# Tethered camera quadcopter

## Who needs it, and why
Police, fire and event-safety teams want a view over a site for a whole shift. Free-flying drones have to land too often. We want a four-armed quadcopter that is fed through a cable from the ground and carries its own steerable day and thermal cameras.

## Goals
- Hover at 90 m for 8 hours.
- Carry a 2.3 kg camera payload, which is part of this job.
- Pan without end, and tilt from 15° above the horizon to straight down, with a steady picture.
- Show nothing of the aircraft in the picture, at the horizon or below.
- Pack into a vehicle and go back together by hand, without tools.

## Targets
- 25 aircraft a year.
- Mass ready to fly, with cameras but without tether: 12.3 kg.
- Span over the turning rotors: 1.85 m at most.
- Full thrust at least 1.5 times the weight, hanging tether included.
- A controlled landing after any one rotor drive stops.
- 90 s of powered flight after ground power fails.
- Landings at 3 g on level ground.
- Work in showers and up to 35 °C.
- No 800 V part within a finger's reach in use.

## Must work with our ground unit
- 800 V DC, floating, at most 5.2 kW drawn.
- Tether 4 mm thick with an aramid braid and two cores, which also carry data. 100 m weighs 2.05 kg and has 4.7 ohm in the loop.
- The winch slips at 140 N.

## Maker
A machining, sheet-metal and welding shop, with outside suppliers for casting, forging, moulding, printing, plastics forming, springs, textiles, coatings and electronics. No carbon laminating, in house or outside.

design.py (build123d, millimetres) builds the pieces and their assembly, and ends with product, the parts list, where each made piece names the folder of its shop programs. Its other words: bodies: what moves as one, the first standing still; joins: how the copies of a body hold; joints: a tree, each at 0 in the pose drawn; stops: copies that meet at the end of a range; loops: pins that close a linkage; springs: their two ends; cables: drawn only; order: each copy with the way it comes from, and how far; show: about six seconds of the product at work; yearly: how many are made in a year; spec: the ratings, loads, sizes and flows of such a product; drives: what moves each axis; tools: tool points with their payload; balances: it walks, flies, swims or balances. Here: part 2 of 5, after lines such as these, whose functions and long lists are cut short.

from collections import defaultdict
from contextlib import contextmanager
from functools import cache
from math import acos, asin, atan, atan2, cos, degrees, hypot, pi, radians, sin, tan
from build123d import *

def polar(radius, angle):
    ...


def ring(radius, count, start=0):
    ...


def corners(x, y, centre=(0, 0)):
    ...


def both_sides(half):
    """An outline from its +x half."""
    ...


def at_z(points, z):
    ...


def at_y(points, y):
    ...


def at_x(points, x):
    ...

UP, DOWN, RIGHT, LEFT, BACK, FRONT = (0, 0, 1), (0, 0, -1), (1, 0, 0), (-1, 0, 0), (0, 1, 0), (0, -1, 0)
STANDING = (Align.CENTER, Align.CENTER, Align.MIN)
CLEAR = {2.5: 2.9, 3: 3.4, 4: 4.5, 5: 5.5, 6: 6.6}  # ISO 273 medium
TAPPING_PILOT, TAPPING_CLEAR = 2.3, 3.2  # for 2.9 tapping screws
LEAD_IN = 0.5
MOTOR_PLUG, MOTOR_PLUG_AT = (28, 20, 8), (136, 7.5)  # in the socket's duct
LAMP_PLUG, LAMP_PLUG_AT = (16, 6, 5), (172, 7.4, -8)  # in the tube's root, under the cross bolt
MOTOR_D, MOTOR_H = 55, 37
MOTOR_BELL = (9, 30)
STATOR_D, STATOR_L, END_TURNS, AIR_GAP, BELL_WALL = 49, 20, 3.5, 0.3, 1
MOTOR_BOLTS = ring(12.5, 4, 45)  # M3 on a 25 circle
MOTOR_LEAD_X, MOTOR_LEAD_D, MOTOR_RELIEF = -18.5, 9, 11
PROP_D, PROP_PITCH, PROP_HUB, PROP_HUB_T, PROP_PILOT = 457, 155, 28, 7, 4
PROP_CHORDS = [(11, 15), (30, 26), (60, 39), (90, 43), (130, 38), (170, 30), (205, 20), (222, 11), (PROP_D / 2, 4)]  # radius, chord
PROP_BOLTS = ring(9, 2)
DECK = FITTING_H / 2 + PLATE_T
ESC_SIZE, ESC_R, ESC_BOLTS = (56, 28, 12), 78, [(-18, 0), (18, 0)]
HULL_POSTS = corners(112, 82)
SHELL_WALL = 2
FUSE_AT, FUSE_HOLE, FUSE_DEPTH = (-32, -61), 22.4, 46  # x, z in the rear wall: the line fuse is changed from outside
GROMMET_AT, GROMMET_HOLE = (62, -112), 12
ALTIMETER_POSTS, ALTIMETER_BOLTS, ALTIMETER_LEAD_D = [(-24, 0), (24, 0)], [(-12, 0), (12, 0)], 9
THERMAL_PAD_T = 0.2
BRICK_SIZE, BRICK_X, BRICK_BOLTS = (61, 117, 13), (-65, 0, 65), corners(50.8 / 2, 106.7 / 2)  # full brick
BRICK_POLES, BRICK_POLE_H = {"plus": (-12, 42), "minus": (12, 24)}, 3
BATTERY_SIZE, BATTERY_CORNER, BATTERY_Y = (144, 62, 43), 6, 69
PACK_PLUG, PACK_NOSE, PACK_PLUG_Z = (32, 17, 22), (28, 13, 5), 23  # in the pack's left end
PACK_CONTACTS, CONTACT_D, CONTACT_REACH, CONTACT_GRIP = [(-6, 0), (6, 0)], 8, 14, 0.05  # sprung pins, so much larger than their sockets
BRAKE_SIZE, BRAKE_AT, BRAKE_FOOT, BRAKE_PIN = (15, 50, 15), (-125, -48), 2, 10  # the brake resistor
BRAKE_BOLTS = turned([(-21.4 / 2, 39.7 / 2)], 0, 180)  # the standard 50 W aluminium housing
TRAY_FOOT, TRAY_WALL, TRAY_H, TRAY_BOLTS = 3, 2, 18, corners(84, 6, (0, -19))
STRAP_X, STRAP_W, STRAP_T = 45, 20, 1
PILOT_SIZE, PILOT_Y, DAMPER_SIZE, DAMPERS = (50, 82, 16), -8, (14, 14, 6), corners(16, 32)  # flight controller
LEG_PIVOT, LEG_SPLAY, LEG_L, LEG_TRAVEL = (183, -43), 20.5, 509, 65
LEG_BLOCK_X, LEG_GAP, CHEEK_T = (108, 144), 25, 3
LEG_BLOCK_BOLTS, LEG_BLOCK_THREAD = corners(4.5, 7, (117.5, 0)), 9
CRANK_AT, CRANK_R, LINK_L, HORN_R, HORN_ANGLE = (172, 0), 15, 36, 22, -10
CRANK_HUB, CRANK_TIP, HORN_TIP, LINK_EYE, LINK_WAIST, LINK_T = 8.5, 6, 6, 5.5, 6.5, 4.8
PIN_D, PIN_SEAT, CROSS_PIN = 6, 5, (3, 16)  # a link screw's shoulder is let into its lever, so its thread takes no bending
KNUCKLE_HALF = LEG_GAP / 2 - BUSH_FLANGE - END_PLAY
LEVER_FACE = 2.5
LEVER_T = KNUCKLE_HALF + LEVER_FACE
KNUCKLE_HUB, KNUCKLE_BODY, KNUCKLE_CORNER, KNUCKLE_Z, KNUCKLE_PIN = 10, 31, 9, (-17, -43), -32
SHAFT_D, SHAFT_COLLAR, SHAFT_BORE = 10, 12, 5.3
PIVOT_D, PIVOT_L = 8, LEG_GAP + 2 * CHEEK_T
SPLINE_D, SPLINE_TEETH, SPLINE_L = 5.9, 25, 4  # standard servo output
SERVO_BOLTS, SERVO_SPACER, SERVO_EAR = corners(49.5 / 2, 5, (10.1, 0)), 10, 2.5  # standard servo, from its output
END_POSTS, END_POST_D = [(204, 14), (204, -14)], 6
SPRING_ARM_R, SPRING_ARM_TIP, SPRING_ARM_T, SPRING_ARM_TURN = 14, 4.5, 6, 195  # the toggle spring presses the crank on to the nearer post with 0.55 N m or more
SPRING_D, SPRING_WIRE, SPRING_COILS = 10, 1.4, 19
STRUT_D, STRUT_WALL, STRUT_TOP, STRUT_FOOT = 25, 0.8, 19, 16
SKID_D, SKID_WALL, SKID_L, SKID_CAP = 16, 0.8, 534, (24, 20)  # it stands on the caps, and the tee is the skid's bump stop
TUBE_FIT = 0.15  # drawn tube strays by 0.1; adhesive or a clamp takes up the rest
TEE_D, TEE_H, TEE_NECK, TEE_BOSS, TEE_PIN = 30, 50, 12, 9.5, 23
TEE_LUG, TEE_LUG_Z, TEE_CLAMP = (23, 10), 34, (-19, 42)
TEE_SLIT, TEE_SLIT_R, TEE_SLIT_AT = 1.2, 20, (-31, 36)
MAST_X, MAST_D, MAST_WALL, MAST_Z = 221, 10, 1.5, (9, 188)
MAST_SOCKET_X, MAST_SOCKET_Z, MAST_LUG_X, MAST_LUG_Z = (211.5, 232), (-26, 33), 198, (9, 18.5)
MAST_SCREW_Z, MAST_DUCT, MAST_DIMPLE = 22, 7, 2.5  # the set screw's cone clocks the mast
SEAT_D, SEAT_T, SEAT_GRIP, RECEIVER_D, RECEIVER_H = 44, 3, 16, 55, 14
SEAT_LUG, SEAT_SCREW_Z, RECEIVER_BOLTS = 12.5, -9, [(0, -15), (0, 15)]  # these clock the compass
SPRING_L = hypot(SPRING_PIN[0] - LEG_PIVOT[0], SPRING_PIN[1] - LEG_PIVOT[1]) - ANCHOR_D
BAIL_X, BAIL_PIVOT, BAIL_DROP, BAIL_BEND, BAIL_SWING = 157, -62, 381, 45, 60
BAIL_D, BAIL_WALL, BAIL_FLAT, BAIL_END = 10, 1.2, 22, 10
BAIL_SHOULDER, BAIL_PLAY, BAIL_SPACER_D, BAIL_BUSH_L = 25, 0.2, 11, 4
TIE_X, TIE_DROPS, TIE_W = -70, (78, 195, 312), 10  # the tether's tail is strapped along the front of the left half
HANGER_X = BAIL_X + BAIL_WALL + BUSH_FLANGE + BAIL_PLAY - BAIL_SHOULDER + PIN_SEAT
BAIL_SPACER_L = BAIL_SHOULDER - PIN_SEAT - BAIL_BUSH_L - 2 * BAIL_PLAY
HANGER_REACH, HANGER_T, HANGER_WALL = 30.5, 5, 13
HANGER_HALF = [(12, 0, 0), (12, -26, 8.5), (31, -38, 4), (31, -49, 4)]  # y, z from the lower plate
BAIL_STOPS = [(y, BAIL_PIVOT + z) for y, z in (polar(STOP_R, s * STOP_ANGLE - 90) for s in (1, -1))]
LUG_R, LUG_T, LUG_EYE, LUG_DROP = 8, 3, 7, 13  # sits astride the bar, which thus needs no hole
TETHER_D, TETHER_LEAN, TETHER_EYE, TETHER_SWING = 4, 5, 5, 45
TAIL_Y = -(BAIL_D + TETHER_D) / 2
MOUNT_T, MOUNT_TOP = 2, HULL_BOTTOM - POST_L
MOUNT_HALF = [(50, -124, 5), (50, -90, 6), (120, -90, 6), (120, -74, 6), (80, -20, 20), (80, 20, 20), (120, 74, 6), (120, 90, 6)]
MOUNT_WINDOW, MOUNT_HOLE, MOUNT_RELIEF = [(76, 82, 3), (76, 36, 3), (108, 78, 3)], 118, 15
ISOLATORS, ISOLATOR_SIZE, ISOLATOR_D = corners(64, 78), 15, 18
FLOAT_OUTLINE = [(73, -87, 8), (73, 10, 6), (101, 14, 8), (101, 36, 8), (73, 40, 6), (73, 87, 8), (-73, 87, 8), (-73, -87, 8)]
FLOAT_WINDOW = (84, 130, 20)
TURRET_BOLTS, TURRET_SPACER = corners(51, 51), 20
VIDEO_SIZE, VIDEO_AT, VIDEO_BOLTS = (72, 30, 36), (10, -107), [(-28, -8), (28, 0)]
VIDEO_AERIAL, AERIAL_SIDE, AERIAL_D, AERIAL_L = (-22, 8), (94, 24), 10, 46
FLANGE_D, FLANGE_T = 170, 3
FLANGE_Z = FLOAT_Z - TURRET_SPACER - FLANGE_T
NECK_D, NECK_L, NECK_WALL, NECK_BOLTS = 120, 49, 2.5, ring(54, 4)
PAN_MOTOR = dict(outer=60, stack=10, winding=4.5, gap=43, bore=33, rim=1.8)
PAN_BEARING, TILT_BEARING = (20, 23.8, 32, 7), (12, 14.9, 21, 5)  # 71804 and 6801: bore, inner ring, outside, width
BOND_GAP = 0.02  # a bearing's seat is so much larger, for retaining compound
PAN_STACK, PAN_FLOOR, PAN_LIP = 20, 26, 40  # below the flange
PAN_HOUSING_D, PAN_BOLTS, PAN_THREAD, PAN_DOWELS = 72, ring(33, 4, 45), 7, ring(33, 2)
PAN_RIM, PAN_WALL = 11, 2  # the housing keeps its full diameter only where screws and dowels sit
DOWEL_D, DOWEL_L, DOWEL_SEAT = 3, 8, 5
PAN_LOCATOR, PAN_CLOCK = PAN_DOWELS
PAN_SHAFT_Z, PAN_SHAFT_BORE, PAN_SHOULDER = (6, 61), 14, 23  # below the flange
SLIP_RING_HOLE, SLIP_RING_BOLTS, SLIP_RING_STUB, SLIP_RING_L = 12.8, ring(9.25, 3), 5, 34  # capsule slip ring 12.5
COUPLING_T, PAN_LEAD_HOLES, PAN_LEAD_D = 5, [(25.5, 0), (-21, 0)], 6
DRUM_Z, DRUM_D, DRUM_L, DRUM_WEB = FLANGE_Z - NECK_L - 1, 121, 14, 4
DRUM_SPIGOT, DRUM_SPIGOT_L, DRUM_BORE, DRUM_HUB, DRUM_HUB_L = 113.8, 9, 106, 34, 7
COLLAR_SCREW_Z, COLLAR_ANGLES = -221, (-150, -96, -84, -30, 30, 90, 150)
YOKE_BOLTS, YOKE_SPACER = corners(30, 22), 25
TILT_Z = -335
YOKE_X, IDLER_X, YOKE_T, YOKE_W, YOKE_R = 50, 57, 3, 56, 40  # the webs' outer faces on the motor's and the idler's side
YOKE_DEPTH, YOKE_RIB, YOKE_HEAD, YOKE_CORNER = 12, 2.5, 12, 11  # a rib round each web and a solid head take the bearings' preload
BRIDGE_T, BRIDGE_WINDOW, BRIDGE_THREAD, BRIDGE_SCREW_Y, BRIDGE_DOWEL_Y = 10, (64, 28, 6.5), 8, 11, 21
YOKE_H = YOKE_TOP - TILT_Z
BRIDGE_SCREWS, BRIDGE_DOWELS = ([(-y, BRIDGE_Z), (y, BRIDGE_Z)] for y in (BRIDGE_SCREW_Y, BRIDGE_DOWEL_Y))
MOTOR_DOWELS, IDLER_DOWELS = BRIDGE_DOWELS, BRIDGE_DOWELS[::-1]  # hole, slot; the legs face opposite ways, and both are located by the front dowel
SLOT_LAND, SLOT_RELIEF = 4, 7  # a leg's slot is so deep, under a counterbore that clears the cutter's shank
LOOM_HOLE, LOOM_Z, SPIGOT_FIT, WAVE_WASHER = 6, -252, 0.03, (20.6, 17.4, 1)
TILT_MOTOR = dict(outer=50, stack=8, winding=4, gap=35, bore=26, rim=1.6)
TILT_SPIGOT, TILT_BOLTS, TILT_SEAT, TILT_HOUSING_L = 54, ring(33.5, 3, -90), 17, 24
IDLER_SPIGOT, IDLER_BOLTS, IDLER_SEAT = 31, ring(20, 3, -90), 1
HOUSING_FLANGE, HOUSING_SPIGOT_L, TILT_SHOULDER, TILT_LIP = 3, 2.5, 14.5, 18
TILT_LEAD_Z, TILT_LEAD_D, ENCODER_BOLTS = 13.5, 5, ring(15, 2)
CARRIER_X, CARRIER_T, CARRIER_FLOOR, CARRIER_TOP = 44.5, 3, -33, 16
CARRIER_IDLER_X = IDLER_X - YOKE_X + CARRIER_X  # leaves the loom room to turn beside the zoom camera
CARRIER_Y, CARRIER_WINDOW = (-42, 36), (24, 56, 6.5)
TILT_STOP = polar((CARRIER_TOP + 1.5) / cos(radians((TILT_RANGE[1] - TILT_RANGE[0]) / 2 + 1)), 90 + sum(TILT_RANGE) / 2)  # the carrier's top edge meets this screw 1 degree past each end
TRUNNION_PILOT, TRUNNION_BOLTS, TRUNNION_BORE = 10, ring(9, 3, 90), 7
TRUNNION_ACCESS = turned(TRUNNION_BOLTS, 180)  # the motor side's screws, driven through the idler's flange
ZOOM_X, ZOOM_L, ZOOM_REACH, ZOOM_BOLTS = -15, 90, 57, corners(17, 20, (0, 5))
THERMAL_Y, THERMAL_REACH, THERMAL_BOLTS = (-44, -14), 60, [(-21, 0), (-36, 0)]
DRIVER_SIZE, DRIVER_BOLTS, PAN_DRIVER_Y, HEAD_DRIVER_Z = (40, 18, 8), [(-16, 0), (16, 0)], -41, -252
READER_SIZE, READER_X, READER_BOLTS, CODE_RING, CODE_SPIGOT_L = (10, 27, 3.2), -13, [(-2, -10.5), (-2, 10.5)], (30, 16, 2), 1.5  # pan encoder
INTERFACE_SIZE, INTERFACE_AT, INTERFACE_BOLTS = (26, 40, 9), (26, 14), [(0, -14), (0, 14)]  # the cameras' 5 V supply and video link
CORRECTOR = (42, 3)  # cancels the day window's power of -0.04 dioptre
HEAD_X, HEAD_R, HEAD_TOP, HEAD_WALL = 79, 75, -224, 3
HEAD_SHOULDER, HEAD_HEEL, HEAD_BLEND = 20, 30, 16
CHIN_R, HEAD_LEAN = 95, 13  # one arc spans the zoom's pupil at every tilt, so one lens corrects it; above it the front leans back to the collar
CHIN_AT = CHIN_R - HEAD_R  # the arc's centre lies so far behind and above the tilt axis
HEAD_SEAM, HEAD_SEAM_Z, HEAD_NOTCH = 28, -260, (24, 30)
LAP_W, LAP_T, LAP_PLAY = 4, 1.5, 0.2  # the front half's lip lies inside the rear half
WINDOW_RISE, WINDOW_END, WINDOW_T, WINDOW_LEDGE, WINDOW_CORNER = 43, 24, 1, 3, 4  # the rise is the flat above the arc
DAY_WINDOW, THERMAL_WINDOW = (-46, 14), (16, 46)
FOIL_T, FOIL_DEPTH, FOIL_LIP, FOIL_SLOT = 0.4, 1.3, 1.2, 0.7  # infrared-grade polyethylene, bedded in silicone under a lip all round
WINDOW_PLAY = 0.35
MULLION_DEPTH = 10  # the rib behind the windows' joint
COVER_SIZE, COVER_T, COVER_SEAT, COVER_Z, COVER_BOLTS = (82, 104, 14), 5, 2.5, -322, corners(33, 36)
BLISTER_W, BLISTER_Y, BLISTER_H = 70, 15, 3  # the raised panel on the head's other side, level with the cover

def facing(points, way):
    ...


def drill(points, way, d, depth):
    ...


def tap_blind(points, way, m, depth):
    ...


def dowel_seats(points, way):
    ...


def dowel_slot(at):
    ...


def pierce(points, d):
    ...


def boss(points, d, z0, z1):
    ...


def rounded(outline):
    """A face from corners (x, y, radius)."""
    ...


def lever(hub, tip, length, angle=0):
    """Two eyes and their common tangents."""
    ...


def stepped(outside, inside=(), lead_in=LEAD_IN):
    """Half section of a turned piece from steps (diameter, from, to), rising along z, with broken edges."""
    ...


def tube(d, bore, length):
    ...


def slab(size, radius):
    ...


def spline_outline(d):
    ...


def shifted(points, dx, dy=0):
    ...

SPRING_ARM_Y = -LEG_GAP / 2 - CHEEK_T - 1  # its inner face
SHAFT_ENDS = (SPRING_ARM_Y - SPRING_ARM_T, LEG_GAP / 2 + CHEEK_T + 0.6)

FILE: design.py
def make_crank_shaft():
    journal = SHAFT_D - 0.02
    with BuildPart() as shaft:
        steps = [(journal, SHAFT_ENDS[0], LEVER_FACE), (SHAFT_COLLAR, LEVER_FACE, KNUCKLE_HALF), (journal, KNUCKLE_HALF, SHAFT_ENDS[1])]
        revolve(stepped(steps, lead_in=0.3), Axis.Z)
        drill([(0, 0, SHAFT_ENDS[0])], UP, SHAFT_BORE, 2 * LEG_GAP)
        with BuildSketch(Plane.XY.offset(SHAFT_ENDS[1])):
            Polygon(*spline_outline(SPLINE_D + 0.04), align=None)
        extrude(amount=-SPLINE_L, mode=Mode.SUBTRACT)
        drill([(0, -SHAFT_D, LEVER_FACE - LEVER_T / 2)], BACK, CROSS_PIN[0], 2 * SHAFT_D)
        drill([(*polar(SHAFT_D, 90 - SPRING_ARM_TURN), SPRING_ARM_Y - SPRING_ARM_T / 2)], (*polar(-1, 90 - SPRING_ARM_TURN), 0), CROSS_PIN[0], 2 * SHAFT_D)
    return shaft.part


def make_spring_arm():
    with BuildPart() as arm:
        extrude(lever(CRANK_HUB, SPRING_ARM_TIP, SPRING_ARM_R), SPRING_ARM_T)
        drill([(0, 0, 0)], UP, SHAFT_D, SPRING_ARM_T)
        drill([(SPRING_ARM_R, 0, 0)], UP, 4, SPRING_ARM_T)
        drill([(0, -2 * CRANK_HUB, SPRING_ARM_T / 2)], BACK, CROSS_PIN[0], 4 * CRANK_HUB)
    return arm.part


def make_toggle_spring():
    return tube(SPRING_D, SPRING_D - 2 * SPRING_WIRE, SPRING_L)


def make_crank():
    with BuildPart() as crank:
        extrude(lever(CRANK_HUB, CRANK_TIP, CRANK_R), LEVER_T)
        drill([(0, 0, 0)], UP, SHAFT_D, LEVER_T)
        drill([(CRANK_R, 0, 0)], UP, 5, LEVER_T)
        drill([(CRANK_R, 0, 0)], UP, PIN_D, PIN_SEAT)
        drill([(0, -2 * CRANK_HUB, LEVER_T / 2)], BACK, CROSS_PIN[0], 4 * CRANK_HUB)
    return crank.part


def link_outline():
    """Its waist clears the crank shaft when the gear is up."""
    with BuildSketch() as outline:
        with Locations((0, 0), (LINK_L, 0)):
            Circle(LINK_EYE)
        Rectangle(LINK_L, LINK_WAIST, align=(Align.MIN, Align.CENTER))
        fillet([v for v in outline.vertices() if abs(abs(v.Y) - LINK_WAIST / 2) < 0.01], 4.5)
    return outline.sketch


def make_leg_link():
    with BuildPart() as link:
        extrude(link_outline(), LINK_T)
        drill([(0, 0, 0), (LINK_L, 0, 0)], UP, PIN_D, LINK_T)
    return link.part


def knuckle_head(horn):
    top = KNUCKLE_Z[0]
    with BuildSketch() as head:
        Circle(KNUCKLE_HUB)
        Rectangle(2 * KNUCKLE_HUB, -top, align=(Align.CENTER, Align.MAX))
        with Locations((0, (top + KNUCKLE_Z[1]) / 2)):
            Rectangle(KNUCKLE_BODY, top - KNUCKLE_Z[1])
        if horn:
            add(lever(KNUCKLE_HUB, HORN_TIP, HORN_R, HORN_ANGLE))
        fillet([v for v in head.vertices() if abs(abs(v.X) - KNUCKLE_HUB) < 0.01 and v.Y < -1], 3.3)
    return head.sketch


def make_knuckle():
    top, bottom = KNUCKLE_Z
    with BuildPart() as knuckle:
        extrude(Plane.XZ * knuckle_head(False), KNUCKLE_BODY / 2, both=True)
        extrude(Plane.XZ.offset(KNUCKLE_HALF) * knuckle_head(True), -LEVER_T)
        with Locations((0, 0, top)):
            with GridLocations(0, 2 * KNUCKLE_HALF + 20, 1, 2):
                Box(80, 20, 60, align=STANDING, mode=Mode.SUBTRACT)
        with BuildSketch(Plane.XY.offset(bottom)):
            Rectangle(2 * KNUCKLE_BODY, 2 * KNUCKLE_BODY)
            RectangleRounded(KNUCKLE_BODY, KNUCKLE_BODY, KNUCKLE_CORNER, mode=Mode.SUBTRACT)
        extrude(amount=top - bottom, mode=Mode.SUBTRACT)
        drill([(0, 0, bottom)], UP, STRUT_D + TUBE_FIT, -STRUT_TOP - bottom)
        chamfer(knuckle.faces().sort_by(Axis.Z)[0].inner_wires().edges(), LEAD_IN)
        drill([(0, -KNUCKLE_BODY, 0)], BACK, PIVOT_D + 2, 2 * KNUCKLE_BODY)
        drill(at_y([polar(HORN_R, HORN_ANGLE)], LEVER_FACE), FRONT, 5, LEVER_T)
        drill(at_y([polar(HORN_R, HORN_ANGLE)], LEVER_FACE), FRONT, PIN_D, PIN_SEAT)
        drill([(0, -KNUCKLE_BODY, KNUCKLE_PIN)], BACK, 4.2, 2 * KNUCKLE_BODY)
    return knuckle.part


STRUT_L = LEG_L - STRUT_TOP - STRUT_FOOT
STRUT_PINS = [(TEE_PIN - STRUT_FOOT, 3.2), (STRUT_L + STRUT_TOP + KNUCKLE_PIN, 4.2)]  # height, diameter


def make_strut():
    with BuildPart() as strut:
        add(tube(STRUT_D, STRUT_D - 2 * STRUT_WALL, STRUT_L))
        for z, d in STRUT_PINS:
            drill([(0, -STRUT_D, z)], BACK, d, 2 * STRUT_D)
    return strut.part


def tee_side():
    half, lug = TEE_D / 2, -TEE_LUG[0]
    return rounded([(-TEE_BOSS, -TEE_BOSS, TEE_BOSS - 0.1), (TEE_BOSS, -TEE_BOSS, TEE_BOSS - 0.1), (TEE_BOSS, 4, 4.5), (half, TEE_NECK, 0), (half, TEE_H, 0),
                    (lug, TEE_H, 0), (lug, TEE_LUG_Z, 2), (-half, TEE_LUG_Z, 4.5), (-half, TEE_NECK, 0), (-TEE_BOSS, 4, 4.5)])


def tee_plan():
    with BuildSketch() as plan:
        Circle(TEE_D / 2)
        Rectangle(*TEE_LUG, align=(Align.MAX, Align.CENTER))
        fillet(plan.vertices().filter_by_position(Axis.X, -TEE_D / 2, -10), 4.3)
    return plan.sketch


def make_tee():
    with BuildPart() as tee:
        extrude(Plane.XZ * tee_side(), TEE_D / 2, both=True)
        with BuildSketch(Plane.XY.offset(TEE_NECK)):
            Rectangle(2 * TEE_D, 2 * TEE_D)
            add(tee_plan(), mode=Mode.SUBTRACT)
        extrude(amount=TEE_H, mode=Mode.SUBTRACT)
        drill([(0, 0, STRUT_FOOT)], UP, STRUT_D + TUBE_FIT, TEE_H)
        chamfer(tee.faces().sort_by(Axis.Z)[-1].inner_wires().edges(), LEAD_IN)
        drill([(0, -TEE_D, 0)], BACK, SKID_D + TUBE_FIT, 2 * TEE_D)
        with BuildSketch(Plane.XZ):
            with Locations(shifted([TEE_SLIT_AT], 0, TEE_SLIT_R)[0]):
                SlotCenterToCenter(2 * TEE_SLIT_R, 2 * TEE_SLIT_R, rotation=90)
        extrude(amount=TEE_SLIT / 2, both=True, mode=Mode.SUBTRACT)
        drill(at_y([TEE_CLAMP], 0), FRONT, 3.2, TEE_D)
        drill(at_y([TEE_CLAMP], 0), BACK, 3, TEE_D)
        drill([(0, -TEE_D, TEE_PIN)], BACK, 3.2, 2 * TEE_D)
        drill([(-TEE_D, 0, 0)], RIGHT, 3.2, 2 * TEE_D)
    return tee.part


def make_skid():
    with BuildPart() as skid:
        add(tube(SKID_D, SKID_D - 2 * SKID_WALL, SKID_L))
        drill([(-SKID_D, 0, SKID_L / 2)], RIGHT, 3.2, 2 * SKID_D)
    return skid.part


def mast_socket_side():
    (inner, outer), (low, high), (near, far) = MAST_SOCKET_X, MAST_SOCKET_Z, MAST_LUG_Z
    return rounded([(inner, low, 1), (outer, low, 2), (outer, high, 2), (inner, high, 1), (inner, far, 3.3), (MAST_LUG_X, far, 2), (MAST_LUG_X, near, 2), (inner, near, 3.3),
                    (inner, -near, 3.3), (MAST_LUG_X, -near, 2), (MAST_LUG_X, -far, 2), (inner, -far, 3.3)])


def make_mast_socket():
    with BuildPart() as socket:
        extrude(Plane.XZ * mast_socket_side(), LEG_GAP / 2, both=True)
        drill(at_y(END_POSTS, -LEG_GAP), BACK, 3, 2 * LEG_GAP)
        drill([(MAST_X, 0, MAST_Z[0])], UP, MAST_D + TUBE_FIT, 50)
        drill([(MAST_X, 0, MAST_SOCKET_Z[0])], UP, MAST_D - 2 * MAST_WALL, 50)
        drill([(MAST_X, 0, 0)], LEFT, MAST_DUCT, 15)
        drill([(MAST_X, 0, MAST_SCREW_Z)], RIGHT, 4, 15)
    return socket.part


MAST_L = MAST_Z[1] - MAST_Z[0]
MAST_HOLES = [(MAST_SCREW_Z - MAST_Z[0], MAST_DIMPLE), (MAST_L + SEAT_SCREW_Z, TAPPING_PILOT)]  # in one line: height, diameter


def make_mast():
    with BuildPart() as mast:
        add(tube(MAST_D, MAST_D - 2 * MAST_WALL, MAST_L))
        for z, d in MAST_HOLES:
            drill([(0, 0, z)], RIGHT, d, MAST_D)
    return mast.part

def make_receiver_seat():
    with BuildPart() as seat:
        revolve(stepped([(MAST_D + 5, -SEAT_GRIP, 0), (SEAT_D, 0, SEAT_T)], [(MAST_D + 0.3, -SEAT_GRIP, 0), (6, 0, SEAT_T)]), Axis.Z)
        with Locations(*facing([(MAST_D / 2 + 1, 0, SEAT_SCREW_Z)], RIGHT)):
            Cylinder(3.5, SEAT_LUG - MAST_D / 2 - 1, align=STANDING)
        drill([(0, 0, SEAT_SCREW_Z)], RIGHT, TAPPING_CLEAR, SEAT_LUG)
        drill(at_z(RECEIVER_BOLTS, 0), UP, CLEAR[3], SEAT_T)
    return seat.part


# ---- Bail
def make_bail():
    flat, wide = 2 * BAIL_WALL, pi * (BAIL_D - BAIL_WALL) / 2 + BAIL_WALL
    pressed = BAIL_END - BAIL_FLAT
    round_again = pressed - 1.2 * BAIL_D
    with BuildPart() as bail:
        with BuildLine(Plane.XZ):
            FilletPolyline((-BAIL_X, round_again), (-BAIL_X, -BAIL_DROP), (BAIL_X, -BAIL_DROP), (BAIL_X, round_again), radius=BAIL_BEND)
        with BuildSketch(Plane((-BAIL_X, 0, round_again))):
            Circle(BAIL_D / 2)
            Circle(BAIL_D / 2 - BAIL_WALL, mode=Mode.SUBTRACT)
        sweep()
        for x in (-BAIL_X, BAIL_X):
            with BuildSketch(Plane((x, 0, pressed))):
                SlotOverall(wide, flat, rotation=90)
            extrude(amount=BAIL_FLAT)
            for outer, inner, mode in ((BAIL_D, flat, Mode.ADD), (BAIL_D - flat, 0.1, Mode.SUBTRACT)):
                with BuildSketch(Plane((x, 0, round_again))):
                    SlotOverall(outer + 0.01, outer, rotation=90)
                with BuildSketch(Plane((x, 0, pressed))):
                    SlotOverall(wide - flat + inner, inner, rotation=90)
                loft(mode=mode)
        drill([(-2 * BAIL_X, 0, 0)], RIGHT, 8, 4 * BAIL_X)
    return bail.part


HANGER_BOLTS = shifted(LEG_BLOCK_BOLTS, -HANGER_X)
HANGER_PINS = shifted([(0, BAIL_PIVOT), *BAIL_STOPS], 0, DECK)


def hanger_outline():
    return Plane.YZ * rounded(both_sides(HANGER_HALF))


def make_bail_hanger():
    with BuildPart() as hanger:
        extrude(hanger_outline(), HANGER_WALL, dir=LEFT)
        Box(HANGER_REACH, 2 * HANGER_HALF[0][0], HANGER_T, align=(Align.MAX, Align.CENTER, Align.MAX))
        drill(at_z(HANGER_BOLTS, 0), DOWN, CLEAR[4], HANGER_T)
        drill(at_x(HANGER_PINS, 0), LEFT, 5, HANGER_WALL)
        drill(at_x(HANGER_PINS, 0), LEFT, PIN_D, PIN_SEAT)
    return hanger.part


def make_tether_lug():
    """About the bail's bar."""
    with BuildPart() as lug:
        with BuildSketch():
            with Locations((0, -LUG_DROP)):
                Circle(LUG_R)
            add(rounded([(-LUG_R, -LUG_DROP, 0), (LUG_R, -LUG_DROP, 0), (LUG_R, -1, 1.5), (-LUG_R, -1, 1.5)]))
            pierce([(0, 0)], BAIL_D)
            pierce([(0, -LUG_DROP)], LUG_EYE)
        extrude(amount=LUG_T)
    return lug.part


def make_bail_spacer():
    with BuildPart() as spacer:
        revolve(stepped([(BAIL_SPACER_D, 0, BAIL_SPACER_L)], [(6.1, 0, BAIL_SPACER_L)], 0.3), Axis.Z)
    return spacer.part


# ---- Camera mount
def make_camera_plate():
    with BuildPart() as plate:
        with BuildSketch():
            add(rounded(both_sides(MOUNT_HALF)))
            for sx, sy in corners(1, 1):
                add(rounded([(sx * x, sy * y, r) for x, y, r in MOUNT_WINDOW]), mode=Mode.SUBTRACT)
            pierce([(0, 0)], MOUNT_HOLE)
            pierce(TURRET_BOLTS, MOUNT_RELIEF)
            pierce(HULL_POSTS + ISOLATORS, CLEAR[4])
            pierce(shifted(VIDEO_BOLTS, *VIDEO_AT), CLEAR[3])
            pierce(shifted([VIDEO_AERIAL], *VIDEO_AT), CLEAR[6])
        extrude(amount=MOUNT_T)
    return plate.part


def make_floating_plate():
    with BuildPart() as plate:
        with BuildSketch():
            add(rounded(FLOAT_OUTLINE))
            RectangleRounded(*FLOAT_WINDOW, mode=Mode.SUBTRACT)
            pierce(ISOLATORS + TURRET_BOLTS, CLEAR[4])
            pierce([AERIAL_SIDE], CLEAR[6])
        extrude(amount=MOUNT_T)
    return plate.part


# ---- Turret
def make_turret_flange():
    with BuildPart() as flange:
        with BuildSketch():
            Circle(FLANGE_D / 2)
            pierce([(0, 0)], SLIP_RING_HOLE)
            pierce(PAN_LEAD_HOLES, PAN_LEAD_D)
            pierce(TURRET_BOLTS, CLEAR[4])
            pierce(PAN_BOLTS + NECK_BOLTS + shifted(DRIVER_BOLTS, 0, PAN_DRIVER_Y), TAPPING_CLEAR)
            pierce(SLIP_RING_BOLTS + shifted(READER_BOLTS, READER_X), 2.5)
            pierce([PAN_LOCATOR], DOWEL_D)
        extrude(amount=FLANGE_T)
        extrude(dowel_slot(PAN_CLOCK), FLANGE_T, mode=Mode.SUBTRACT)
    return flange.part


def make_neck():
    with BuildPart() as neck:
        revolve(stepped([(NECK_D, -NECK_L, 0)], [(NECK_D - 2 * NECK_WALL, -NECK_L, 0)]), Axis.Z)
        boss(NECK_BOLTS, 8, -12, 0)
        with Locations((0, 0, -12)), PolarLocations(NECK_D / 2 - 3.5, len(NECK_BOLTS)):
            Box(5, 8, 12, align=STANDING)
        drill(at_z(NECK_BOLTS, 0), DOWN, TAPPING_PILOT, 12)
    return neck.part


def make_pan_housing():
    stator, bearing = PAN_MOTOR["outer"], PAN_BEARING[2]
    end = -PAN_LIP - 2
    outside = [(bearing + 8, end, -PAN_FLOOR - 3), (stator + 2 * PAN_WALL, -PAN_FLOOR - 3, -PAN_RIM), (PAN_HOUSING_D, -PAN_RIM, 0)]
    inside = [(bearing - 3, end, -PAN_LIP), (bearing + BOND_GAP, -PAN_LIP, -PAN_FLOOR), (stator - 2, -PAN_FLOOR, -PAN_STACK), (stator + 0.05, -PAN_STACK, 0)]
    with BuildPart() as housing:
        revolve(stepped(outside, inside), Axis.Z)
        tap_blind(at_z(PAN_BOLTS, 0), DOWN, 3, PAN_THREAD)
        dowel_seats(at_z(PAN_DOWELS, 0), DOWN)
    return housing.part


PAN_NUT_Z = DRUM_Z - DRUM_WEB - FLANGE_Z


def make_pan_shaft():
    top, end = (-z for z in PAN_SHAFT_Z)
    rotor = -PAN_STACK - 2
    outside = [(PAN_BEARING[0], end, -PAN_FLOOR), (PAN_SHOULDER, -PAN_FLOOR, rotor - 2), (PAN_MOTOR["bore"] + 3, rotor - 2, rotor), (PAN_MOTOR["bore"] - 0.04, rotor, top),
               (CODE_RING[1] - SPIGOT_FIT, top, top + CODE_SPIGOT_L)]
    with BuildPart() as shaft:  # the lower end carries M20 x 1
        revolve(stepped(outside, [(PAN_SHAFT_BORE, end, top + CODE_SPIGOT_L)], 0.3), Axis.Z)
    return shaft.part


def make_slip_ring_coupling():
    """Turns the slip ring's rotor without loading its bearings."""
    return tube(PAN_SHAFT_BORE - 0.1, SLIP_RING_STUB - 1, COUPLING_T)


def make_pan_drum():
    nose, end = FLANGE_Z - PAN_LIP - DRUM_Z, -DRUM_L - DRUM_SPIGOT_L
    outside = [(DRUM_SPIGOT, end, -DRUM_L), (DRUM_D, -DRUM_L, 0), (DRUM_HUB, 0, DRUM_HUB_L), (PAN_SHOULDER, DRUM_HUB_L, nose)]
    with BuildPart() as drum:
        revolve(stepped(outside, [(DRUM_BORE, end, -DRUM_WEB), (PAN_BEARING[0] + 0.02, -DRUM_WEB, nose)]), Axis.Z)
        drill(at_z(YOKE_BOLTS, 0), DOWN, 4, DRUM_WEB)
        drill([(0, 0, DRUM_HUB_L / 2)], RIGHT, 3, DRUM_HUB)
        for angle in COLLAR_ANGLES:
            drill([(0, 0, COLLAR_SCREW_Z - DRUM_Z)], (*polar(1, angle), 0), 3, DRUM_D)
    return drum.part


BRIDGE_ENDS = {YOKE_X - YOKE_T: LEFT, YOKE_T - IDLER_X: RIGHT}  # each end, and the way into it


def bridge_plan():
    with BuildSketch() as plan:
        with Locations((sum(BRIDGE_ENDS) / 2, 0)):
            Rectangle(YOKE_X + IDLER_X - 2 * YOKE_T, YOKE_W)
    return plan.sketch


def make_yoke_bridge():
    """Its milled ends and their dowels keep the two legs parallel and their bores in line."""
    with BuildPart() as bridge:
        extrude(bridge_plan(), BRIDGE_T / 2, both=True)
        with BuildSketch():
            RectangleRounded(*BRIDGE_WINDOW)
            with Locations(*YOKE_BOLTS):
                Circle(CLEAR[4] / 2)
        extrude(amount=BRIDGE_T, both=True, mode=Mode.SUBTRACT)
        for x, way in BRIDGE_ENDS.items():
            tap_blind([(x, y, 0) for y, _ in BRIDGE_SCREWS], way, 4, BRIDGE_THREAD + 1)
            dowel_seats([(x, y, 0) for y, _ in BRIDGE_DOWELS], way)
    return bridge.part


def yoke_outline(radius):
    with BuildSketch() as outline:
        Circle(radius)
        Rectangle(YOKE_W, YOKE_H, align=(Align.CENTER, Align.MIN))
        if radius > YOKE_W / 2:
            fillet(outline.vertices().filter_by_position(Axis.Y, 1, radius - 1), 20)
        fillet(outline.vertices().group_by(Axis.Y)[-1], 2)
    return outline.sketch


def yoke_pocket(radius):
    with BuildSketch() as pocket:
        add(yoke_outline(radius))
        with Locations((0, YOKE_H - YOKE_HEAD + YOKE_RIB)):
            Rectangle(2 * YOKE_W, YOKE_HEAD, align=(Align.CENTER, Align.MIN), mode=Mode.SUBTRACT)
        offset(amount=-YOKE_RIB)
        fillet(pocket.vertices().group_by(Axis.Y)[-1], YOKE_CORNER)
    return pocket.sketch


def yoke_leg(radius, spigot, tapped, dowels):
    """A channel about the tilt axis, open to the outside."""
    locator, clock = dowels
    with BuildPart() as leg:
        extrude(yoke_outline(radius), YOKE_DEPTH)
        extrude(Plane.XY.offset(YOKE_T) * yoke_pocket(radius), YOKE_DEPTH, dir=UP, mode=Mode.SUBTRACT)
        drill([(0, 0, 0)], UP, spigot + SPIGOT_FIT, YOKE_T)
        drill(at_z(BRIDGE_SCREWS, 0), UP, CLEAR[4], YOKE_DEPTH)
        drill([(*locator, 0)], UP, DOWEL_D, YOKE_DEPTH)
        extrude(dowel_slot(clock), SLOT_LAND, mode=Mode.SUBTRACT)
        drill([(*clock, SLOT_LAND)], UP, SLOT_RELIEF, YOKE_DEPTH)
        drill(at_z(tapped, 0), UP, 3, YOKE_T)
    return leg.part


YOKE_DRIVER_HOLES = shifted(DRIVER_BOLTS, 0, HEAD_DRIVER_Z - TILT_Z)
IDLER_TAPS = [*IDLER_BOLTS, (-TILT_STOP[0], TILT_STOP[1])]  # this leg faces the other way


def make_motor_yoke():
    with BuildPart() as yoke:
        add(yoke_leg(YOKE_R, TILT_SPIGOT, TILT_BOLTS, MOTOR_DOWELS))
        drill(at_z(YOKE_DRIVER_HOLES, 0), UP, CLEAR[3], YOKE_T)
    return yoke.part


def make_idler_yoke():
    with BuildPart() as yoke:
        add(yoke_leg(YOKE_W / 2, IDLER_SPIGOT, IDLER_TAPS, IDLER_DOWELS))
        drill([(0, LOOM_Z - TILT_Z, 0)], UP, LOOM_HOLE, YOKE_T)
    return yoke.part


def make_tilt_housing():
    stator, (_, _, bearing, width) = TILT_MOTOR["outer"], TILT_BEARING
    start, stack, floor, lip = -HOUSING_SPIGOT_L, HOUSING_FLANGE + TILT_MOTOR["stack"], TILT_SEAT - 0.5, TILT_SEAT + width
    outside = [(TILT_SPIGOT, start, 0), (2 * YOKE_R - 6, 0, HOUSING_FLANGE), (stator + 6, HOUSING_FLANGE, TILT_HOUSING_L)]
    inside = [(stator + 0.05, start, stack), (stator - 2, stack, floor), (bearing + BOND_GAP, floor, lip), (TILT_LIP, lip, TILT_HOUSING_L)]
    with BuildPart() as housing:
        revolve(stepped(outside, inside), Axis.Z)
        drill(at_z(TILT_BOLTS, 0), UP, CLEAR[3], HOUSING_FLANGE)
        drill(at_z(ENCODER_BOLTS, floor), UP, 3, TILT_HOUSING_L)
        drill([(0, 0, TILT_LEAD_Z)], BACK, TILT_LEAD_D, stator)
    return housing.part


def make_idler_housing():
    _, _, bearing, width = TILT_BEARING
    start, lip = -HOUSING_SPIGOT_L, IDLER_SEAT + width + WAVE_WASHER[2]
    outside = [(IDLER_SPIGOT, start, 0), (IDLER_SPIGOT + 17, 0, HOUSING_FLANGE), (bearing + 8, HOUSING_FLANGE, lip + 2)]
    inside = [(IDLER_SPIGOT - 4, start, IDLER_SEAT - 0.5), (bearing + BOND_GAP, IDLER_SEAT - 0.5, lip), (TILT_LIP, lip, lip + 2)]
    with BuildPart() as housing:
        revolve(stepped(outside, inside), Axis.Z)
        drill(at_z(IDLER_BOLTS, 0), UP, CLEAR[3], HOUSING_FLANGE)
    return housing.part


TRUNNION_GAP = YOKE_X - CARRIER_X  # from the camera carrier's side to the yoke's outer face
TILT_ROTOR_Z = TRUNNION_GAP + HOUSING_FLANGE - 2
TILT_SHAFT_L = TRUNNION_GAP + TILT_SEAT + TILT_BEARING[3] + 1
IDLER_SHAFT_L = TRUNNION_GAP + IDLER_SEAT + TILT_BEARING[3] + 0.5
MAGNET_SIZE = (6, 2.5)
CARRIER_BOLTS = shifted(ZOOM_BOLTS, ZOOM_X) + shifted(INTERFACE_BOLTS, *INTERFACE_AT)


def make_tilt_shaft():
    seat, rotor_end = TRUNNION_GAP + TILT_SEAT, TILT_ROTOR_Z + TILT_MOTOR["stack"] + 4
    outside = [(TRUNNION_PILOT, -1.8, 0), (TILT_MOTOR["bore"] + 4, 0, TILT_ROTOR_Z), (TILT_MOTOR["bore"] - 0.04, TILT_ROTOR_Z, rotor_end), (TILT_SHOULDER, rotor_end, seat), (TILT_BEARING[0], seat, TILT_SHAFT_L)]
    with BuildPart() as shaft:
        revolve(stepped(outside), Axis.Z)
        drill([(0, 0, TILT_SHAFT_L)], DOWN, MAGNET_SIZE[0] + 0.1, MAGNET_SIZE[1])
        tap_blind(at_z(TRUNNION_BOLTS, 0), UP, 3, 6)
    return shaft.part


def make_idler_shaft():
    seat = TRUNNION_GAP + IDLER_SEAT
    flange, end = seat - 1.5, IDLER_SHAFT_L
    outside = [(TRUNNION_PILOT, -1.8, 0), (IDLER_SPIGOT - 6, 0, flange), (TILT_SHOULDER, flange, seat), (TILT_BEARING[0], seat, end)]
    with BuildPart() as shaft:
        revolve(stepped(outside, [(TRUNNION_BORE, -1.8, end)], 0.3), Axis.Z)
        drill(at_z(TRUNNION_BOLTS + TRUNNION_ACCESS, 0), UP, 3, flange)
    return shaft.part


def carrier_plan():
    with BuildSketch() as plan:
        with Locations((-CARRIER_IDLER_X, CARRIER_Y[0])):
            Rectangle(CARRIER_X + CARRIER_IDLER_X, CARRIER_Y[1] - CARRIER_Y[0], align=Align.MIN)
    return plan.sketch


def make_camera_carrier():
    """A U from the solid, so that the two stub shafts stand in line."""
    with BuildPart() as carrier:
        extrude(Plane.XY.offset(CARRIER_FLOOR) * carrier_plan(), CARRIER_TOP - CARRIER_FLOOR)
        with Locations(((CARRIER_X - CARRIER_IDLER_X) / 2, 0, CARRIER_FLOOR + CARRIER_T)):
            Box(CARRIER_X + CARRIER_IDLER_X - 2 * CARRIER_T, 200, 100, align=STANDING, mode=Mode.SUBTRACT)
        with BuildSketch(Plane.XY.offset(CARRIER_FLOOR)):
            with Locations((ZOOM_X, sum(CARRIER_Y) / 2)):
                RectangleRounded(*CARRIER_WINDOW)
        extrude(amount=CARRIER_T, mode=Mode.SUBTRACT)
        drill([(CARRIER_X, 0, 0)], LEFT, TRUNNION_PILOT + SPIGOT_FIT, 2 * IDLER_X)
        drill(at_x(TRUNNION_BOLTS + TRUNNION_ACCESS, CARRIER_X), LEFT, CLEAR[3], 2 * IDLER_X)
        drill(at_x(THERMAL_BOLTS, CARRIER_X), LEFT, CLEAR[3], CARRIER_T)
        drill(at_z(CARRIER_BOLTS, CARRIER_FLOOR), UP, CLEAR[3], CARRIER_T)
    return carrier.part


def head_side(inset):
    """The head from the side, about the tilt axis."""
    r, top, chin = HEAD_R - inset, HEAD_TOP - TILT_Z - inset, CHIN_R - inset
    brow, jaw = (CHIN_AT - chin / cos(radians(HEAD_LEAN)) + (z - CHIN_AT) * tan(radians(HEAD_LEAN)) for z in (top, -r))
    return rounded([(brow, top, HEAD_SHOULDER - inset), (jaw, -r, chin), (r, -r, HEAD_HEEL - inset), (r, top, HEAD_SHOULDER - inset)])


def window_side(outer, inner, rise, end):
    """The head's skin between two depths, from so far above the chin's arc round to y = end."""
    with BuildSketch() as strip:
        add(head_side(outer))
        add(head_side(inner), mode=Mode.SUBTRACT)
        with Locations(Pos(CHIN_AT, CHIN_AT) * Rot(0, 0, -HEAD_LEAN) * Pos(0, rise)):
            Rectangle(400, 400, align=(Align.CENTER, Align.MAX), mode=Mode.INTERSECT)
        with Locations((end, 0)):
            Rectangle(400, 400, align=(Align.MAX, Align.CENTER), mode=Mode.INTERSECT)
    return strip.sketch


def head_body(inset):
    with BuildPart() as body:
        extrude(Plane.YZ * head_side(inset), HEAD_X - inset, both=True)
        ends = body.edges().group_by(Axis.X)
        fillet(ends[0] + ends[-1], HEAD_BLEND - inset)
    return body.part


def window_field(span, margin, outer, inner, corner=WINDOW_CORNER):
    """The strip of the head's skin that a window takes between two depths, grown by a margin."""
    left, right = span
    with BuildPart() as field:
        extrude(Plane.YZ.offset(left - margin) * window_side(outer, inner, WINDOW_RISE + margin, WINDOW_END + margin), right - left + 2 * margin, dir=RIGHT)
        if corner:
            tops = field.edges().filter_by(Axis((0, 0, 0), (0, *polar(1, -HEAD_LEAN)))).group_by(Axis.Z)[-1]
            fillet(tops.sort_by(SortBy.DISTANCE)[-1], corner + margin)
    return field.part


@cache
def head_shell():
    root, collar = HEAD_TOP - HEAD_SHOULDER - TILT_Z, DRUM_Z - DRUM_L - 1 - TILT_Z
    screws = shifted(COVER_BOLTS, 0, COVER_Z - TILT_Z)
    with BuildPart() as shell:
        add(head_body(0))
        with BuildSketch(Plane.YZ.offset(-HEAD_X)), Locations((BLISTER_Y, COVER_Z - TILT_Z)):
            RectangleRounded(BLISTER_W, *COVER_SIZE[1:])
        extrude(amount=-BLISTER_H)
        fillet(shell.edges().group_by(Axis.X)[0], BLISTER_H - 1)
        boss([(0, 0)], NECK_D, root, collar)
        add(head_body(HEAD_WALL), mode=Mode.SUBTRACT)
        drill([(0, 0, collar)], DOWN, DRUM_SPIGOT + 0.2, collar - root)
        for angle in COLLAR_ANGLES:
            drill([(0, 0, COLLAR_SCREW_Z - TILT_Z)], (*polar(1, angle), 0), TAPPING_CLEAR, NECK_D)
        with Locations(*facing(at_x(screws, HEAD_X - 1), LEFT)):
            Cylinder(4, 7, align=STANDING)
        drill(at_x(screws, HEAD_X), LEFT, TAPPING_PILOT, 8)
        with Locations((0, -HEAD_NOTCH[0], 0)):
            Box(2 * HEAD_X, HEAD_NOTCH[0] + HEAD_SEAM + 0.2, 2 * HEAD_NOTCH[1], align=(Align.MIN, Align.MIN, Align.CENTER), mode=Mode.SUBTRACT)
    return shell.part


def head_parting(gap):
    step = HEAD_SEAM_Z - TILT_Z + gap
    return Plane.YZ * rounded([(-100, 150, 0), (-100, -100, 0), (HEAD_SEAM + gap, -100, 0), (HEAD_SEAM + gap, step, 0), (gap, step, 0), (gap, 150, 0)])


def head_lap():
    """The lip behind the seam, but for where the drum and the side cover close it."""
    with BuildPart() as root:
        add(head_body(HEAD_WALL - 0.5))
        extrude(head_parting(-0.1), 100, both=True, mode=Mode.INTERSECT)
    with BuildPart() as lap:
        add(head_body(HEAD_WALL + LAP_PLAY))
        extrude(head_parting(LAP_W), 100, both=True, mode=Mode.INTERSECT)
        add(root.part)
        add(head_body(HEAD_WALL + LAP_PLAY + LAP_T), mode=Mode.SUBTRACT)
        extrude(head_parting(-LAP_W + 0.6), 100, both=True, mode=Mode.SUBTRACT)
        drill([(0, 0, 0)], UP, DRUM_SPIGOT + 1, 200)
        with Locations((HEAD_X, 0, COVER_Z - TILT_Z)):
            Box(2 * HEAD_BLEND, 2 * HEAD_R, 2 * COVER_BOLTS[0][1] + 12, mode=Mode.SUBTRACT)
    return lap.part


def make_head_front():
    with BuildPart() as front:
        add(head_shell())
        mullion = window_side(1, MULLION_DEPTH, WINDOW_RISE + WINDOW_LEDGE, 0)
        extrude(Plane.YZ.offset(DAY_WINDOW[1] - WINDOW_LEDGE) * mullion, THERMAL_WINDOW[0] - DAY_WINDOW[1] + 2 * WINDOW_LEDGE, dir=RIGHT)
        extrude(head_parting(-0.1), 100, both=True, mode=Mode.INTERSECT)
        add(head_lap())
        add(window_field(DAY_WINDOW, WINDOW_PLAY, -1, WINDOW_T), mode=Mode.SUBTRACT)
        add(window_field(THERMAL_WINDOW, WINDOW_PLAY, FOIL_DEPTH + FOIL_T - FOIL_SLOT, FOIL_DEPTH + FOIL_T, corner=0), mode=Mode.SUBTRACT)
        add(window_field(THERMAL_WINDOW, -FOIL_LIP, -1, FOIL_DEPTH), mode=Mode.SUBTRACT)
        for span in (DAY_WINDOW, THERMAL_WINDOW):
            add(window_field(span, -WINDOW_LEDGE, -1, HEAD_WALL + 1), mode=Mode.SUBTRACT)
    return front.part


def make_head_rear():
    with BuildPart() as rear:
        add(head_shell())
        extrude(head_parting(0.1), 100, both=True, mode=Mode.SUBTRACT)
    return rear.part


def make_day_window():
    return window_field(DAY_WINDOW, 0, 0, WINDOW_T)


def make_thermal_window():
    return window_field(THERMAL_WINDOW, 0, FOIL_DEPTH, FOIL_DEPTH + FOIL_T, corner=0)


def make_side_cover():
    width, height, corner = COVER_SIZE
    with BuildPart() as cover:
        add(slab((width, height, COVER_T), corner))
        fillet(cover.edges().group_by(Axis.Z)[-1], 2.5)
        with BuildSketch():
            RectangleRounded(width - 6, height - 6, corner - 3)
            with GridLocations(2 * COVER_BOLTS[0][0] + 6, 2 * COVER_BOLTS[0][1] + 20, 2, 2):
                RectangleRounded(16, 30, 5, mode=Mode.SUBTRACT)
        extrude(amount=COVER_T - 2, mode=Mode.SUBTRACT)
        drill(at_z(COVER_BOLTS, 0), UP, TAPPING_CLEAR, COVER_T)
        drill(at_z(COVER_BOLTS, COVER_SEAT), UP, 6, COVER_T)
    return cover.part


# ---- Bought units, modelled to their outside sizes
MOTOR_BEARING = (6, 8.2, 13, 5)  # 686
STATOR_Z = MOTOR_BELL[0] + STATOR_L / 2


def make_motor_base():
    flare = MOTOR_BELL[0] - 0.5
    with BuildPart() as base:
        with BuildSketch(Plane.XZ):
            Polygon((5, 0), (24, 0), (27, 4), (27, flare), (25, flare), (25, 4), (23, 2), (16, 2), (16, 7), (9, 7), (9, 29), (6.5, 29), (6.5, 24), (5, 24), (5, 8), (6.5, 8), (6.5, 3), (5, 3), align=None)
        revolve(axis=Axis.Z)
        with Locations((0, 0, 4.5)), PolarLocations(25, 8, 22.5):
            Box(8, 10, 4, mode=Mode.SUBTRACT)
        drill(at_z(MOTOR_BOLTS, 0), UP, 3, 7)
        drill([(MOTOR_LEAD_X, 0, 0)], UP, MOTOR_LEAD_D, 7)
    return base.part


def make_motor_stator():
    low, high = STATOR_Z - STATOR_L / 2, STATOR_Z + STATOR_L / 2
    spans = [(low - END_TURNS, low), (low, high), (high, high + END_TURNS)]
    outside, inside = ([(d, *span) for d, span in zip(sizes, spans)] for sizes in ((44, STATOR_D, 44), (33, 18, 33)))
    with BuildPart() as stator:
        revolve(stepped(outside, inside), Axis.Z)
        with Locations((0, 0, STATOR_Z)), PolarLocations(21, 18):
            Box(10, 1.2, STATOR_L + 2 * END_TURNS, mode=Mode.SUBTRACT)
    return stator.part


def make_motor_bearing():
    return tube(MOTOR_BEARING[2], MOTOR_BEARING[0], MOTOR_BEARING[3])


def make_motor_bell():
    low, high = MOTOR_BELL
    with BuildPart() as bell:
        with BuildSketch(Plane.XY.offset(low)):
            Circle(MOTOR_D / 2)
            Circle(MOTOR_D / 2 - BELL_WALL, mode=Mode.SUBTRACT)
        extrude(amount=high - low)
        with Locations((0, 0, STATOR_Z)), PolarLocations(STATOR_D / 2 + AIR_GAP, 22):
            Box(1.8, 5.6, STATOR_L, align=(Align.MIN, Align.CENTER, Align.CENTER))
    return bell.part


def make_motor_cap():
    low, r = MOTOR_BELL[1], MOTOR_D / 2
    with BuildPart() as cap:
        with BuildSketch(Plane.XZ):
            Polygon((0, 1.8), (4, 1.8), (4, 2.95), (2.98, 2.95), (2.98, 29.05), (4, 29.05), (4, low), (13, low), (13, low + 3), (r - 5, low + 3), (r - 2, low), (r, low), (r, low + 1.5), (r - 5, low + 4.5),
                    (13, low + 4.5), (13, MOTOR_H), (PROP_PILOT / 2, MOTOR_H), (PROP_PILOT / 2, MOTOR_H + 6), (0, MOTOR_H + 6), align=None)
        revolve(axis=Axis.Z)
        with BuildSketch(Plane.XY.offset(low + 1)):
            with PolarLocations(19, 6):
                RectangleRounded(8, 12, 3)
        extrude(amount=5, mode=Mode.SUBTRACT)
        drill(at_z(PROP_BOLTS, MOTOR_H), DOWN, 3, MOTOR_H - low)
    return cap.part


@cache
def make_left_propeller():
    """Turns anticlockwise, seen from above."""
    with BuildPart() as blade:
        for radius, chord in PROP_CHORDS:
            twist = min(atan(PROP_PITCH / (2 * pi * radius)), radians(0.3 * radius + 3))
            thick = max(0.07 * chord, 0.5) + 30 / radius
            with BuildSketch(Plane((radius, 0, PROP_HUB_T / 2), (0, cos(twist), sin(twist)), RIGHT)):
                nose, tail = (0.45 * chord, 0), (-0.55 * chord, 0)
                with BuildLine():
                    Spline(nose, (0.2 * chord, 0.6 * thick), tail)
                    Spline(tail, (0.2 * chord, -0.3 * thick), nose)
                make_face()
        loft()
    with BuildPart() as propeller:
        Cylinder(PROP_HUB / 2, PROP_HUB_T, align=STANDING)
        with PolarLocations(0, 2):
            add(blade.part)
        drill([(0, 0, 0)], UP, PROP_PILOT + 0.05, PROP_HUB_T)
        drill(at_z(PROP_BOLTS, 0), UP, 3.1, PROP_HUB_T)
    return propeller.part


def make_right_propeller():
    with BuildPart() as propeller:
        add(make_left_propeller())
        mirror(about=Plane.XZ, mode=Mode.REPLACE)
    return propeller.part


def cased(size, bolts, radius=3):
    """A cased unit that stands on z = 0, tapped M3 from below."""
    with BuildPart() as unit:
        add(slab(size, radius))
        chamfer(unit.edges().group_by(Axis.Z)[-1], 1)
        if bolts:
            drill(at_z(bolts, 0), UP, 3, 6)
    return unit.part


def make_speed_controller():
    length, width, height = ESC_SIZE
    with BuildPart() as controller:
        add(cased(ESC_SIZE, ESC_BOLTS))
        with Locations((0, 0, height)), GridLocations(0, 4, 1, 6):
            Box(length - 10, 2, 5, mode=Mode.SUBTRACT)
    return controller.part


def make_converter():
    height = BRICK_SIZE[2]
    with BuildPart() as converter:
        add(slab(BRICK_SIZE, 2))
        boss(BRICK_POLES.values(), 10, height, height + BRICK_POLE_H)
        with Locations((0, -46, height)):
            Box(18, 9, 9, align=STANDING)
        drill(at_z(BRICK_BOLTS, 0), UP, CLEAR[3], height)
        drill(at_z(BRICK_POLES.values(), height + BRICK_POLE_H), DOWN, 4, 8)
    return converter.part

def fan(side, thickness, pitch):
    """Blows toward z = 0."""
    hub, bore = side / 4, side / 2 - 1.5
    with BuildPart() as unit:
        add(slab((side, side, thickness), 4))
        drill([(0, 0, 0)], UP, 2 * bore, thickness)
        drill(at_z(corners(pitch / 2, pitch / 2), 0), UP, 3.5 if side < 50 else 4.3, thickness)
        Cylinder(hub, thickness - 0.5, align=STANDING)
        with Locations((0, 0, 1)), PolarLocations((hub + bore) / 2, 3, -90):
            Box(bore - hub + 2, 3.8, 2)
        with Locations((0, 0, 0.6 * thickness)), PolarLocations((hub + bore) / 2 - 1, 7):
            Box(bore - hub - 0.4, 0.9 * thickness, 0.8, rotation=(36, 0, 0))
    return unit.part


def make_thermal_pad():
    with BuildPart() as pad:
        add(slab((*BRICK_SIZE[:2], THERMAL_PAD_T), 2))
        drill(at_z(BRICK_BOLTS, 0), UP, CLEAR[3], THERMAL_PAD_T)
    return pad.part


def cable_lug(ring_d, thickness, barrel, start, end):
    """Lies on z = 0, its barrel along +x."""
    with BuildPart() as lug:
        with BuildSketch():
            Circle(ring_d / 2)
            Rectangle(start + 1, 0.8 * barrel, align=(Align.MIN, Align.CENTER))
            pierce([(0, 0)], 4.3)
        extrude(amount=thickness)
        with BuildSketch(Plane.YZ.offset(start)):
            with Locations((0, barrel / 2 + 0.1)):
                Circle(barrel / 2)
        extrude(amount=end - start)
        drill([(end, 0, barrel / 2 + 0.1)], LEFT, barrel - 1.2, end - start - 2)
    return lug.part


def make_motor_plug():
    with BuildPart() as plug:  # plug and socket as mated
        Box(*MOTOR_PLUG)
        fillet(plug.edges().filter_by(Axis.X), 3)
    return plug.part


def make_lamp_plug():
    with BuildPart() as plug:  # plug and socket as mated
        Box(*LAMP_PLUG)
        chamfer(plug.edges().filter_by(Axis.X).group_by(Axis.Z)[0], 1)
    return plug.part


def make_brake_resistor():
    width, length, height = BRAKE_SIZE
    with BuildPart() as resistor:
        with BuildSketch():
            with Locations(*BRAKE_BOLTS):
                RectangleRounded(8, 10, 1)
            pierce(BRAKE_BOLTS, 3.2)
        extrude(amount=BRAKE_FOOT)
        Box(*BRAKE_SIZE, align=STANDING)
        with Locations((0, 0, height)), GridLocations(3, 0, 4, 1):
            Box(1.5, length, 4, mode=Mode.SUBTRACT)
        with Locations((0, 0, height / 2)):
            Cylinder(1, length + 2 * BRAKE_PIN, rotation=(90, 0, 0))
    return resistor.part


def make_fuse_holder():
    with BuildPart() as holder:
        revolve(stepped([(18, -FUSE_DEPTH, -14), (22, -14, 0), (28, 0, 2.5), (20, 2.5, 14)]), Axis.Z)
        with Locations((0, 0, 10)), PolarLocations(10.4, 16):
            Cylinder(1, 10, mode=Mode.SUBTRACT)
    return holder.part


def make_pan_reader():
    with BuildPart() as reader:
        add(slab(READER_SIZE, 1))
        drill(at_z(READER_BOLTS, 0), UP, 2.6, READER_SIZE[2])
    return reader.part


def make_corrector_lens():
    with BuildPart() as lens:
        Cylinder(CORRECTOR[0] / 2, CORRECTOR[1], align=STANDING)
    return lens.part


PACK_SOCKET = Plane((-BATTERY_SIZE[0] / 2, 0, PACK_PLUG_Z), FRONT, LEFT)


def pack_key(play):
    """One cut corner lets the plug in one way only."""
    with BuildSketch() as key:
        Rectangle(PACK_NOSE[0] + 2 * play, PACK_NOSE[1] + 2 * play)
        chamfer(key.vertices().sort_by_distance((*PACK_NOSE[:2], 0))[0], 4)
    return key.sketch


def make_battery_plug():
    with BuildPart() as plug:
        add(slab(PACK_PLUG, 3))
        chamfer(plug.edges().group_by(Axis.Z)[-1], 1.5)
        extrude(pack_key(0), PACK_NOSE[2], dir=DOWN)
        boss(PACK_CONTACTS, CONTACT_D + CONTACT_GRIP, -CONTACT_REACH, 0)
        chamfer(plug.edges().group_by(Axis.Z)[0], 1)
    return plug.part


def make_battery():
    with BuildPart() as battery:
        Box(*BATTERY_SIZE, align=STANDING)
        fillet(battery.edges() - battery.edges().group_by(Axis.Z)[0], BATTERY_CORNER)
        extrude(PACK_SOCKET * pack_key(0.2), PACK_NOSE[2] + 0.5, dir=RIGHT, mode=Mode.SUBTRACT)
        drill([tuple(PACK_SOCKET.from_local_coords(p)) for p in at_z(PACK_CONTACTS, 0)], RIGHT, CONTACT_D, CONTACT_REACH + 0.5)
    return battery.part


def make_strap():
    half, top, low = BATTERY_SIZE[1] / 2, TRAY_FOOT + TRAY_WALL + BATTERY_SIZE[2], TRAY_FOOT
    with BuildPart() as strap:
        with BuildSketch(Plane.YZ):
            add(rounded(both_sides([(half + STRAP_T, low - STRAP_T, STRAP_T), (half + STRAP_T, top + STRAP_T, BATTERY_CORNER + STRAP_T)])))
            add(rounded(both_sides([(half, low, 0), (half, top, BATTERY_CORNER)])), mode=Mode.SUBTRACT)
        extrude(amount=STRAP_W / 2, both=True)
    return strap.part


def make_flight_controller():
    with BuildPart() as controller:
        add(cased(PILOT_SIZE, [], 8))
        with Locations((0, 0, PILOT_SIZE[2])), GridLocations(30, 13, 2, 5):
            Box(10, 4.5, 8, mode=Mode.SUBTRACT)
    return controller.part


def make_altimeter():
    with BuildPart() as altimeter:
        with Locations((0, 0, -20)):
            Box(28, 22, 40)
        boss(ring(14.5, 2), 27, -44, 0)
        chamfer(altimeter.edges().group_by(Axis.Z)[0], 1.5)
        drill(at_z(ring(14.5, 2), -44), UP, 20, 2)
        drill(at_z(ALTIMETER_BOLTS, 0), DOWN, 3, 6)
    return altimeter.part


def make_receiver():
    with BuildPart() as receiver:
        Cylinder(RECEIVER_D / 2, RECEIVER_H, align=STANDING)
        fillet(receiver.edges().group_by(Axis.Z)[-1], 6)
        drill(at_z(RECEIVER_BOLTS, 0), UP, 3, 6)
    return receiver.part


def make_video_unit():
    with BuildPart() as unit:
        add(cased(VIDEO_SIZE, VIDEO_BOLTS))
        drill(at_z([VIDEO_AERIAL], 0), UP, 6, 8)
    return unit.part


def make_aerial():
    with BuildPart() as aerial:
        boss([(0, 0)], AERIAL_D, 0, AERIAL_L)
        fillet(aerial.edges().group_by(Axis.Z)[-1], 3)
        boss([(0, 0)], 6, -8, 0)
    return aerial.part


def make_isolator():
    with BuildPart() as isolator:
        Cylinder(ISOLATOR_D / 2, ISOLATOR_SIZE, align=STANDING)
        with Locations((0, 0, ISOLATOR_SIZE / 2)):
            Torus(ISOLATOR_D / 2 + 4, 6, mode=Mode.SUBTRACT)
        boss([(0, 0)], 4, -10, ISOLATOR_SIZE + 10)
    return isolator.part


def make_tether_socket():
    with BuildPart() as socket:
        revolve(stepped([(16, -12, 0), (24, 0, 2.5), (18, 2.5, 14)]), Axis.Z)
    return socket.part


def make_tether_plug():
    with BuildPart() as plug:
        revolve(stepped([(26, 0, 16), (19, 16, 30), (10, 30, 40)]), Axis.Z)
        drill([(0, 0, 0)], UP, 18, 10)
        with Locations((0, 0, 8)), PolarLocations(13, 12):
            Cylinder(1.2, 16, mode=Mode.SUBTRACT)
    return plug.part


def make_button():
    with BuildPart() as button:
        revolve(stepped([(12, -16, 0), (15, 0, 2), (9, 2, 4)]), Axis.Z)
    return button.part


def make_grommet():
    with BuildPart() as grommet:
        revolve(stepped([(14, -1.5, 0), (GROMMET_HOLE, 0, SHELL_WALL), (16, SHELL_WALL, SHELL_WALL + 1.5)], [(8, -1.5, SHELL_WALL + 1.5)]), Axis.Z)
    return grommet.part


LEAD_BUSHES = {5: 4, 6: 3, 7: 13, 9: 3, 16: 12}  # hole: length


def lead_bush(hole):
    end = -LEAD_BUSHES[hole]
    with BuildPart() as bush:
        revolve(stepped([(hole, end, 0), (hole + 1.5, 0, 1.2)], [(hole - 1.4, end, 1.2)], 0.2), Axis.Z)
    return bush.part


def make_tether_strap():
    """One turn about the bail and the tether's tail, drawn without its lap."""
    with BuildPart() as strap:
        with BuildSketch():
            add(lever(BAIL_D / 2 + STRAP_T, TETHER_D / 2 + STRAP_T, -TAIL_Y))
            add(lever(BAIL_D / 2, TETHER_D / 2, -TAIL_Y), mode=Mode.SUBTRACT)
        extrude(amount=TIE_W / 2, both=True)
    return strap.part


def make_servo_case():
    middle = -SERVO_BOLTS[0][0] / 2 - SERVO_BOLTS[1][0] / 2
    with BuildPart() as case:
        with Locations((middle, 0, -26.7)):
            add(slab((40.4, 20, 36.7), 1))
        with Locations((middle, 0, 0)):
            add(slab((54.5, 20, SERVO_EAR), 1.6))
        boss([(0, 0)], 13, 10, 11.6)
        drill([(-x, y, 0) for x, y in SERVO_BOLTS], UP, 4.4, SERVO_EAR)
        drill([(0, 0, 11.6)], DOWN, SPLINE_D + 0.1, 6)
    return case.part


def make_servo_output():
    with BuildPart() as output:
        boss([(0, 0)], SPLINE_D, 5.7, 11.6)
        with BuildSketch(Plane.XY.offset(11.6)):
            Polygon(*spline_outline(SPLINE_D), align=None)
        extrude(amount=3.8)
    return output.part
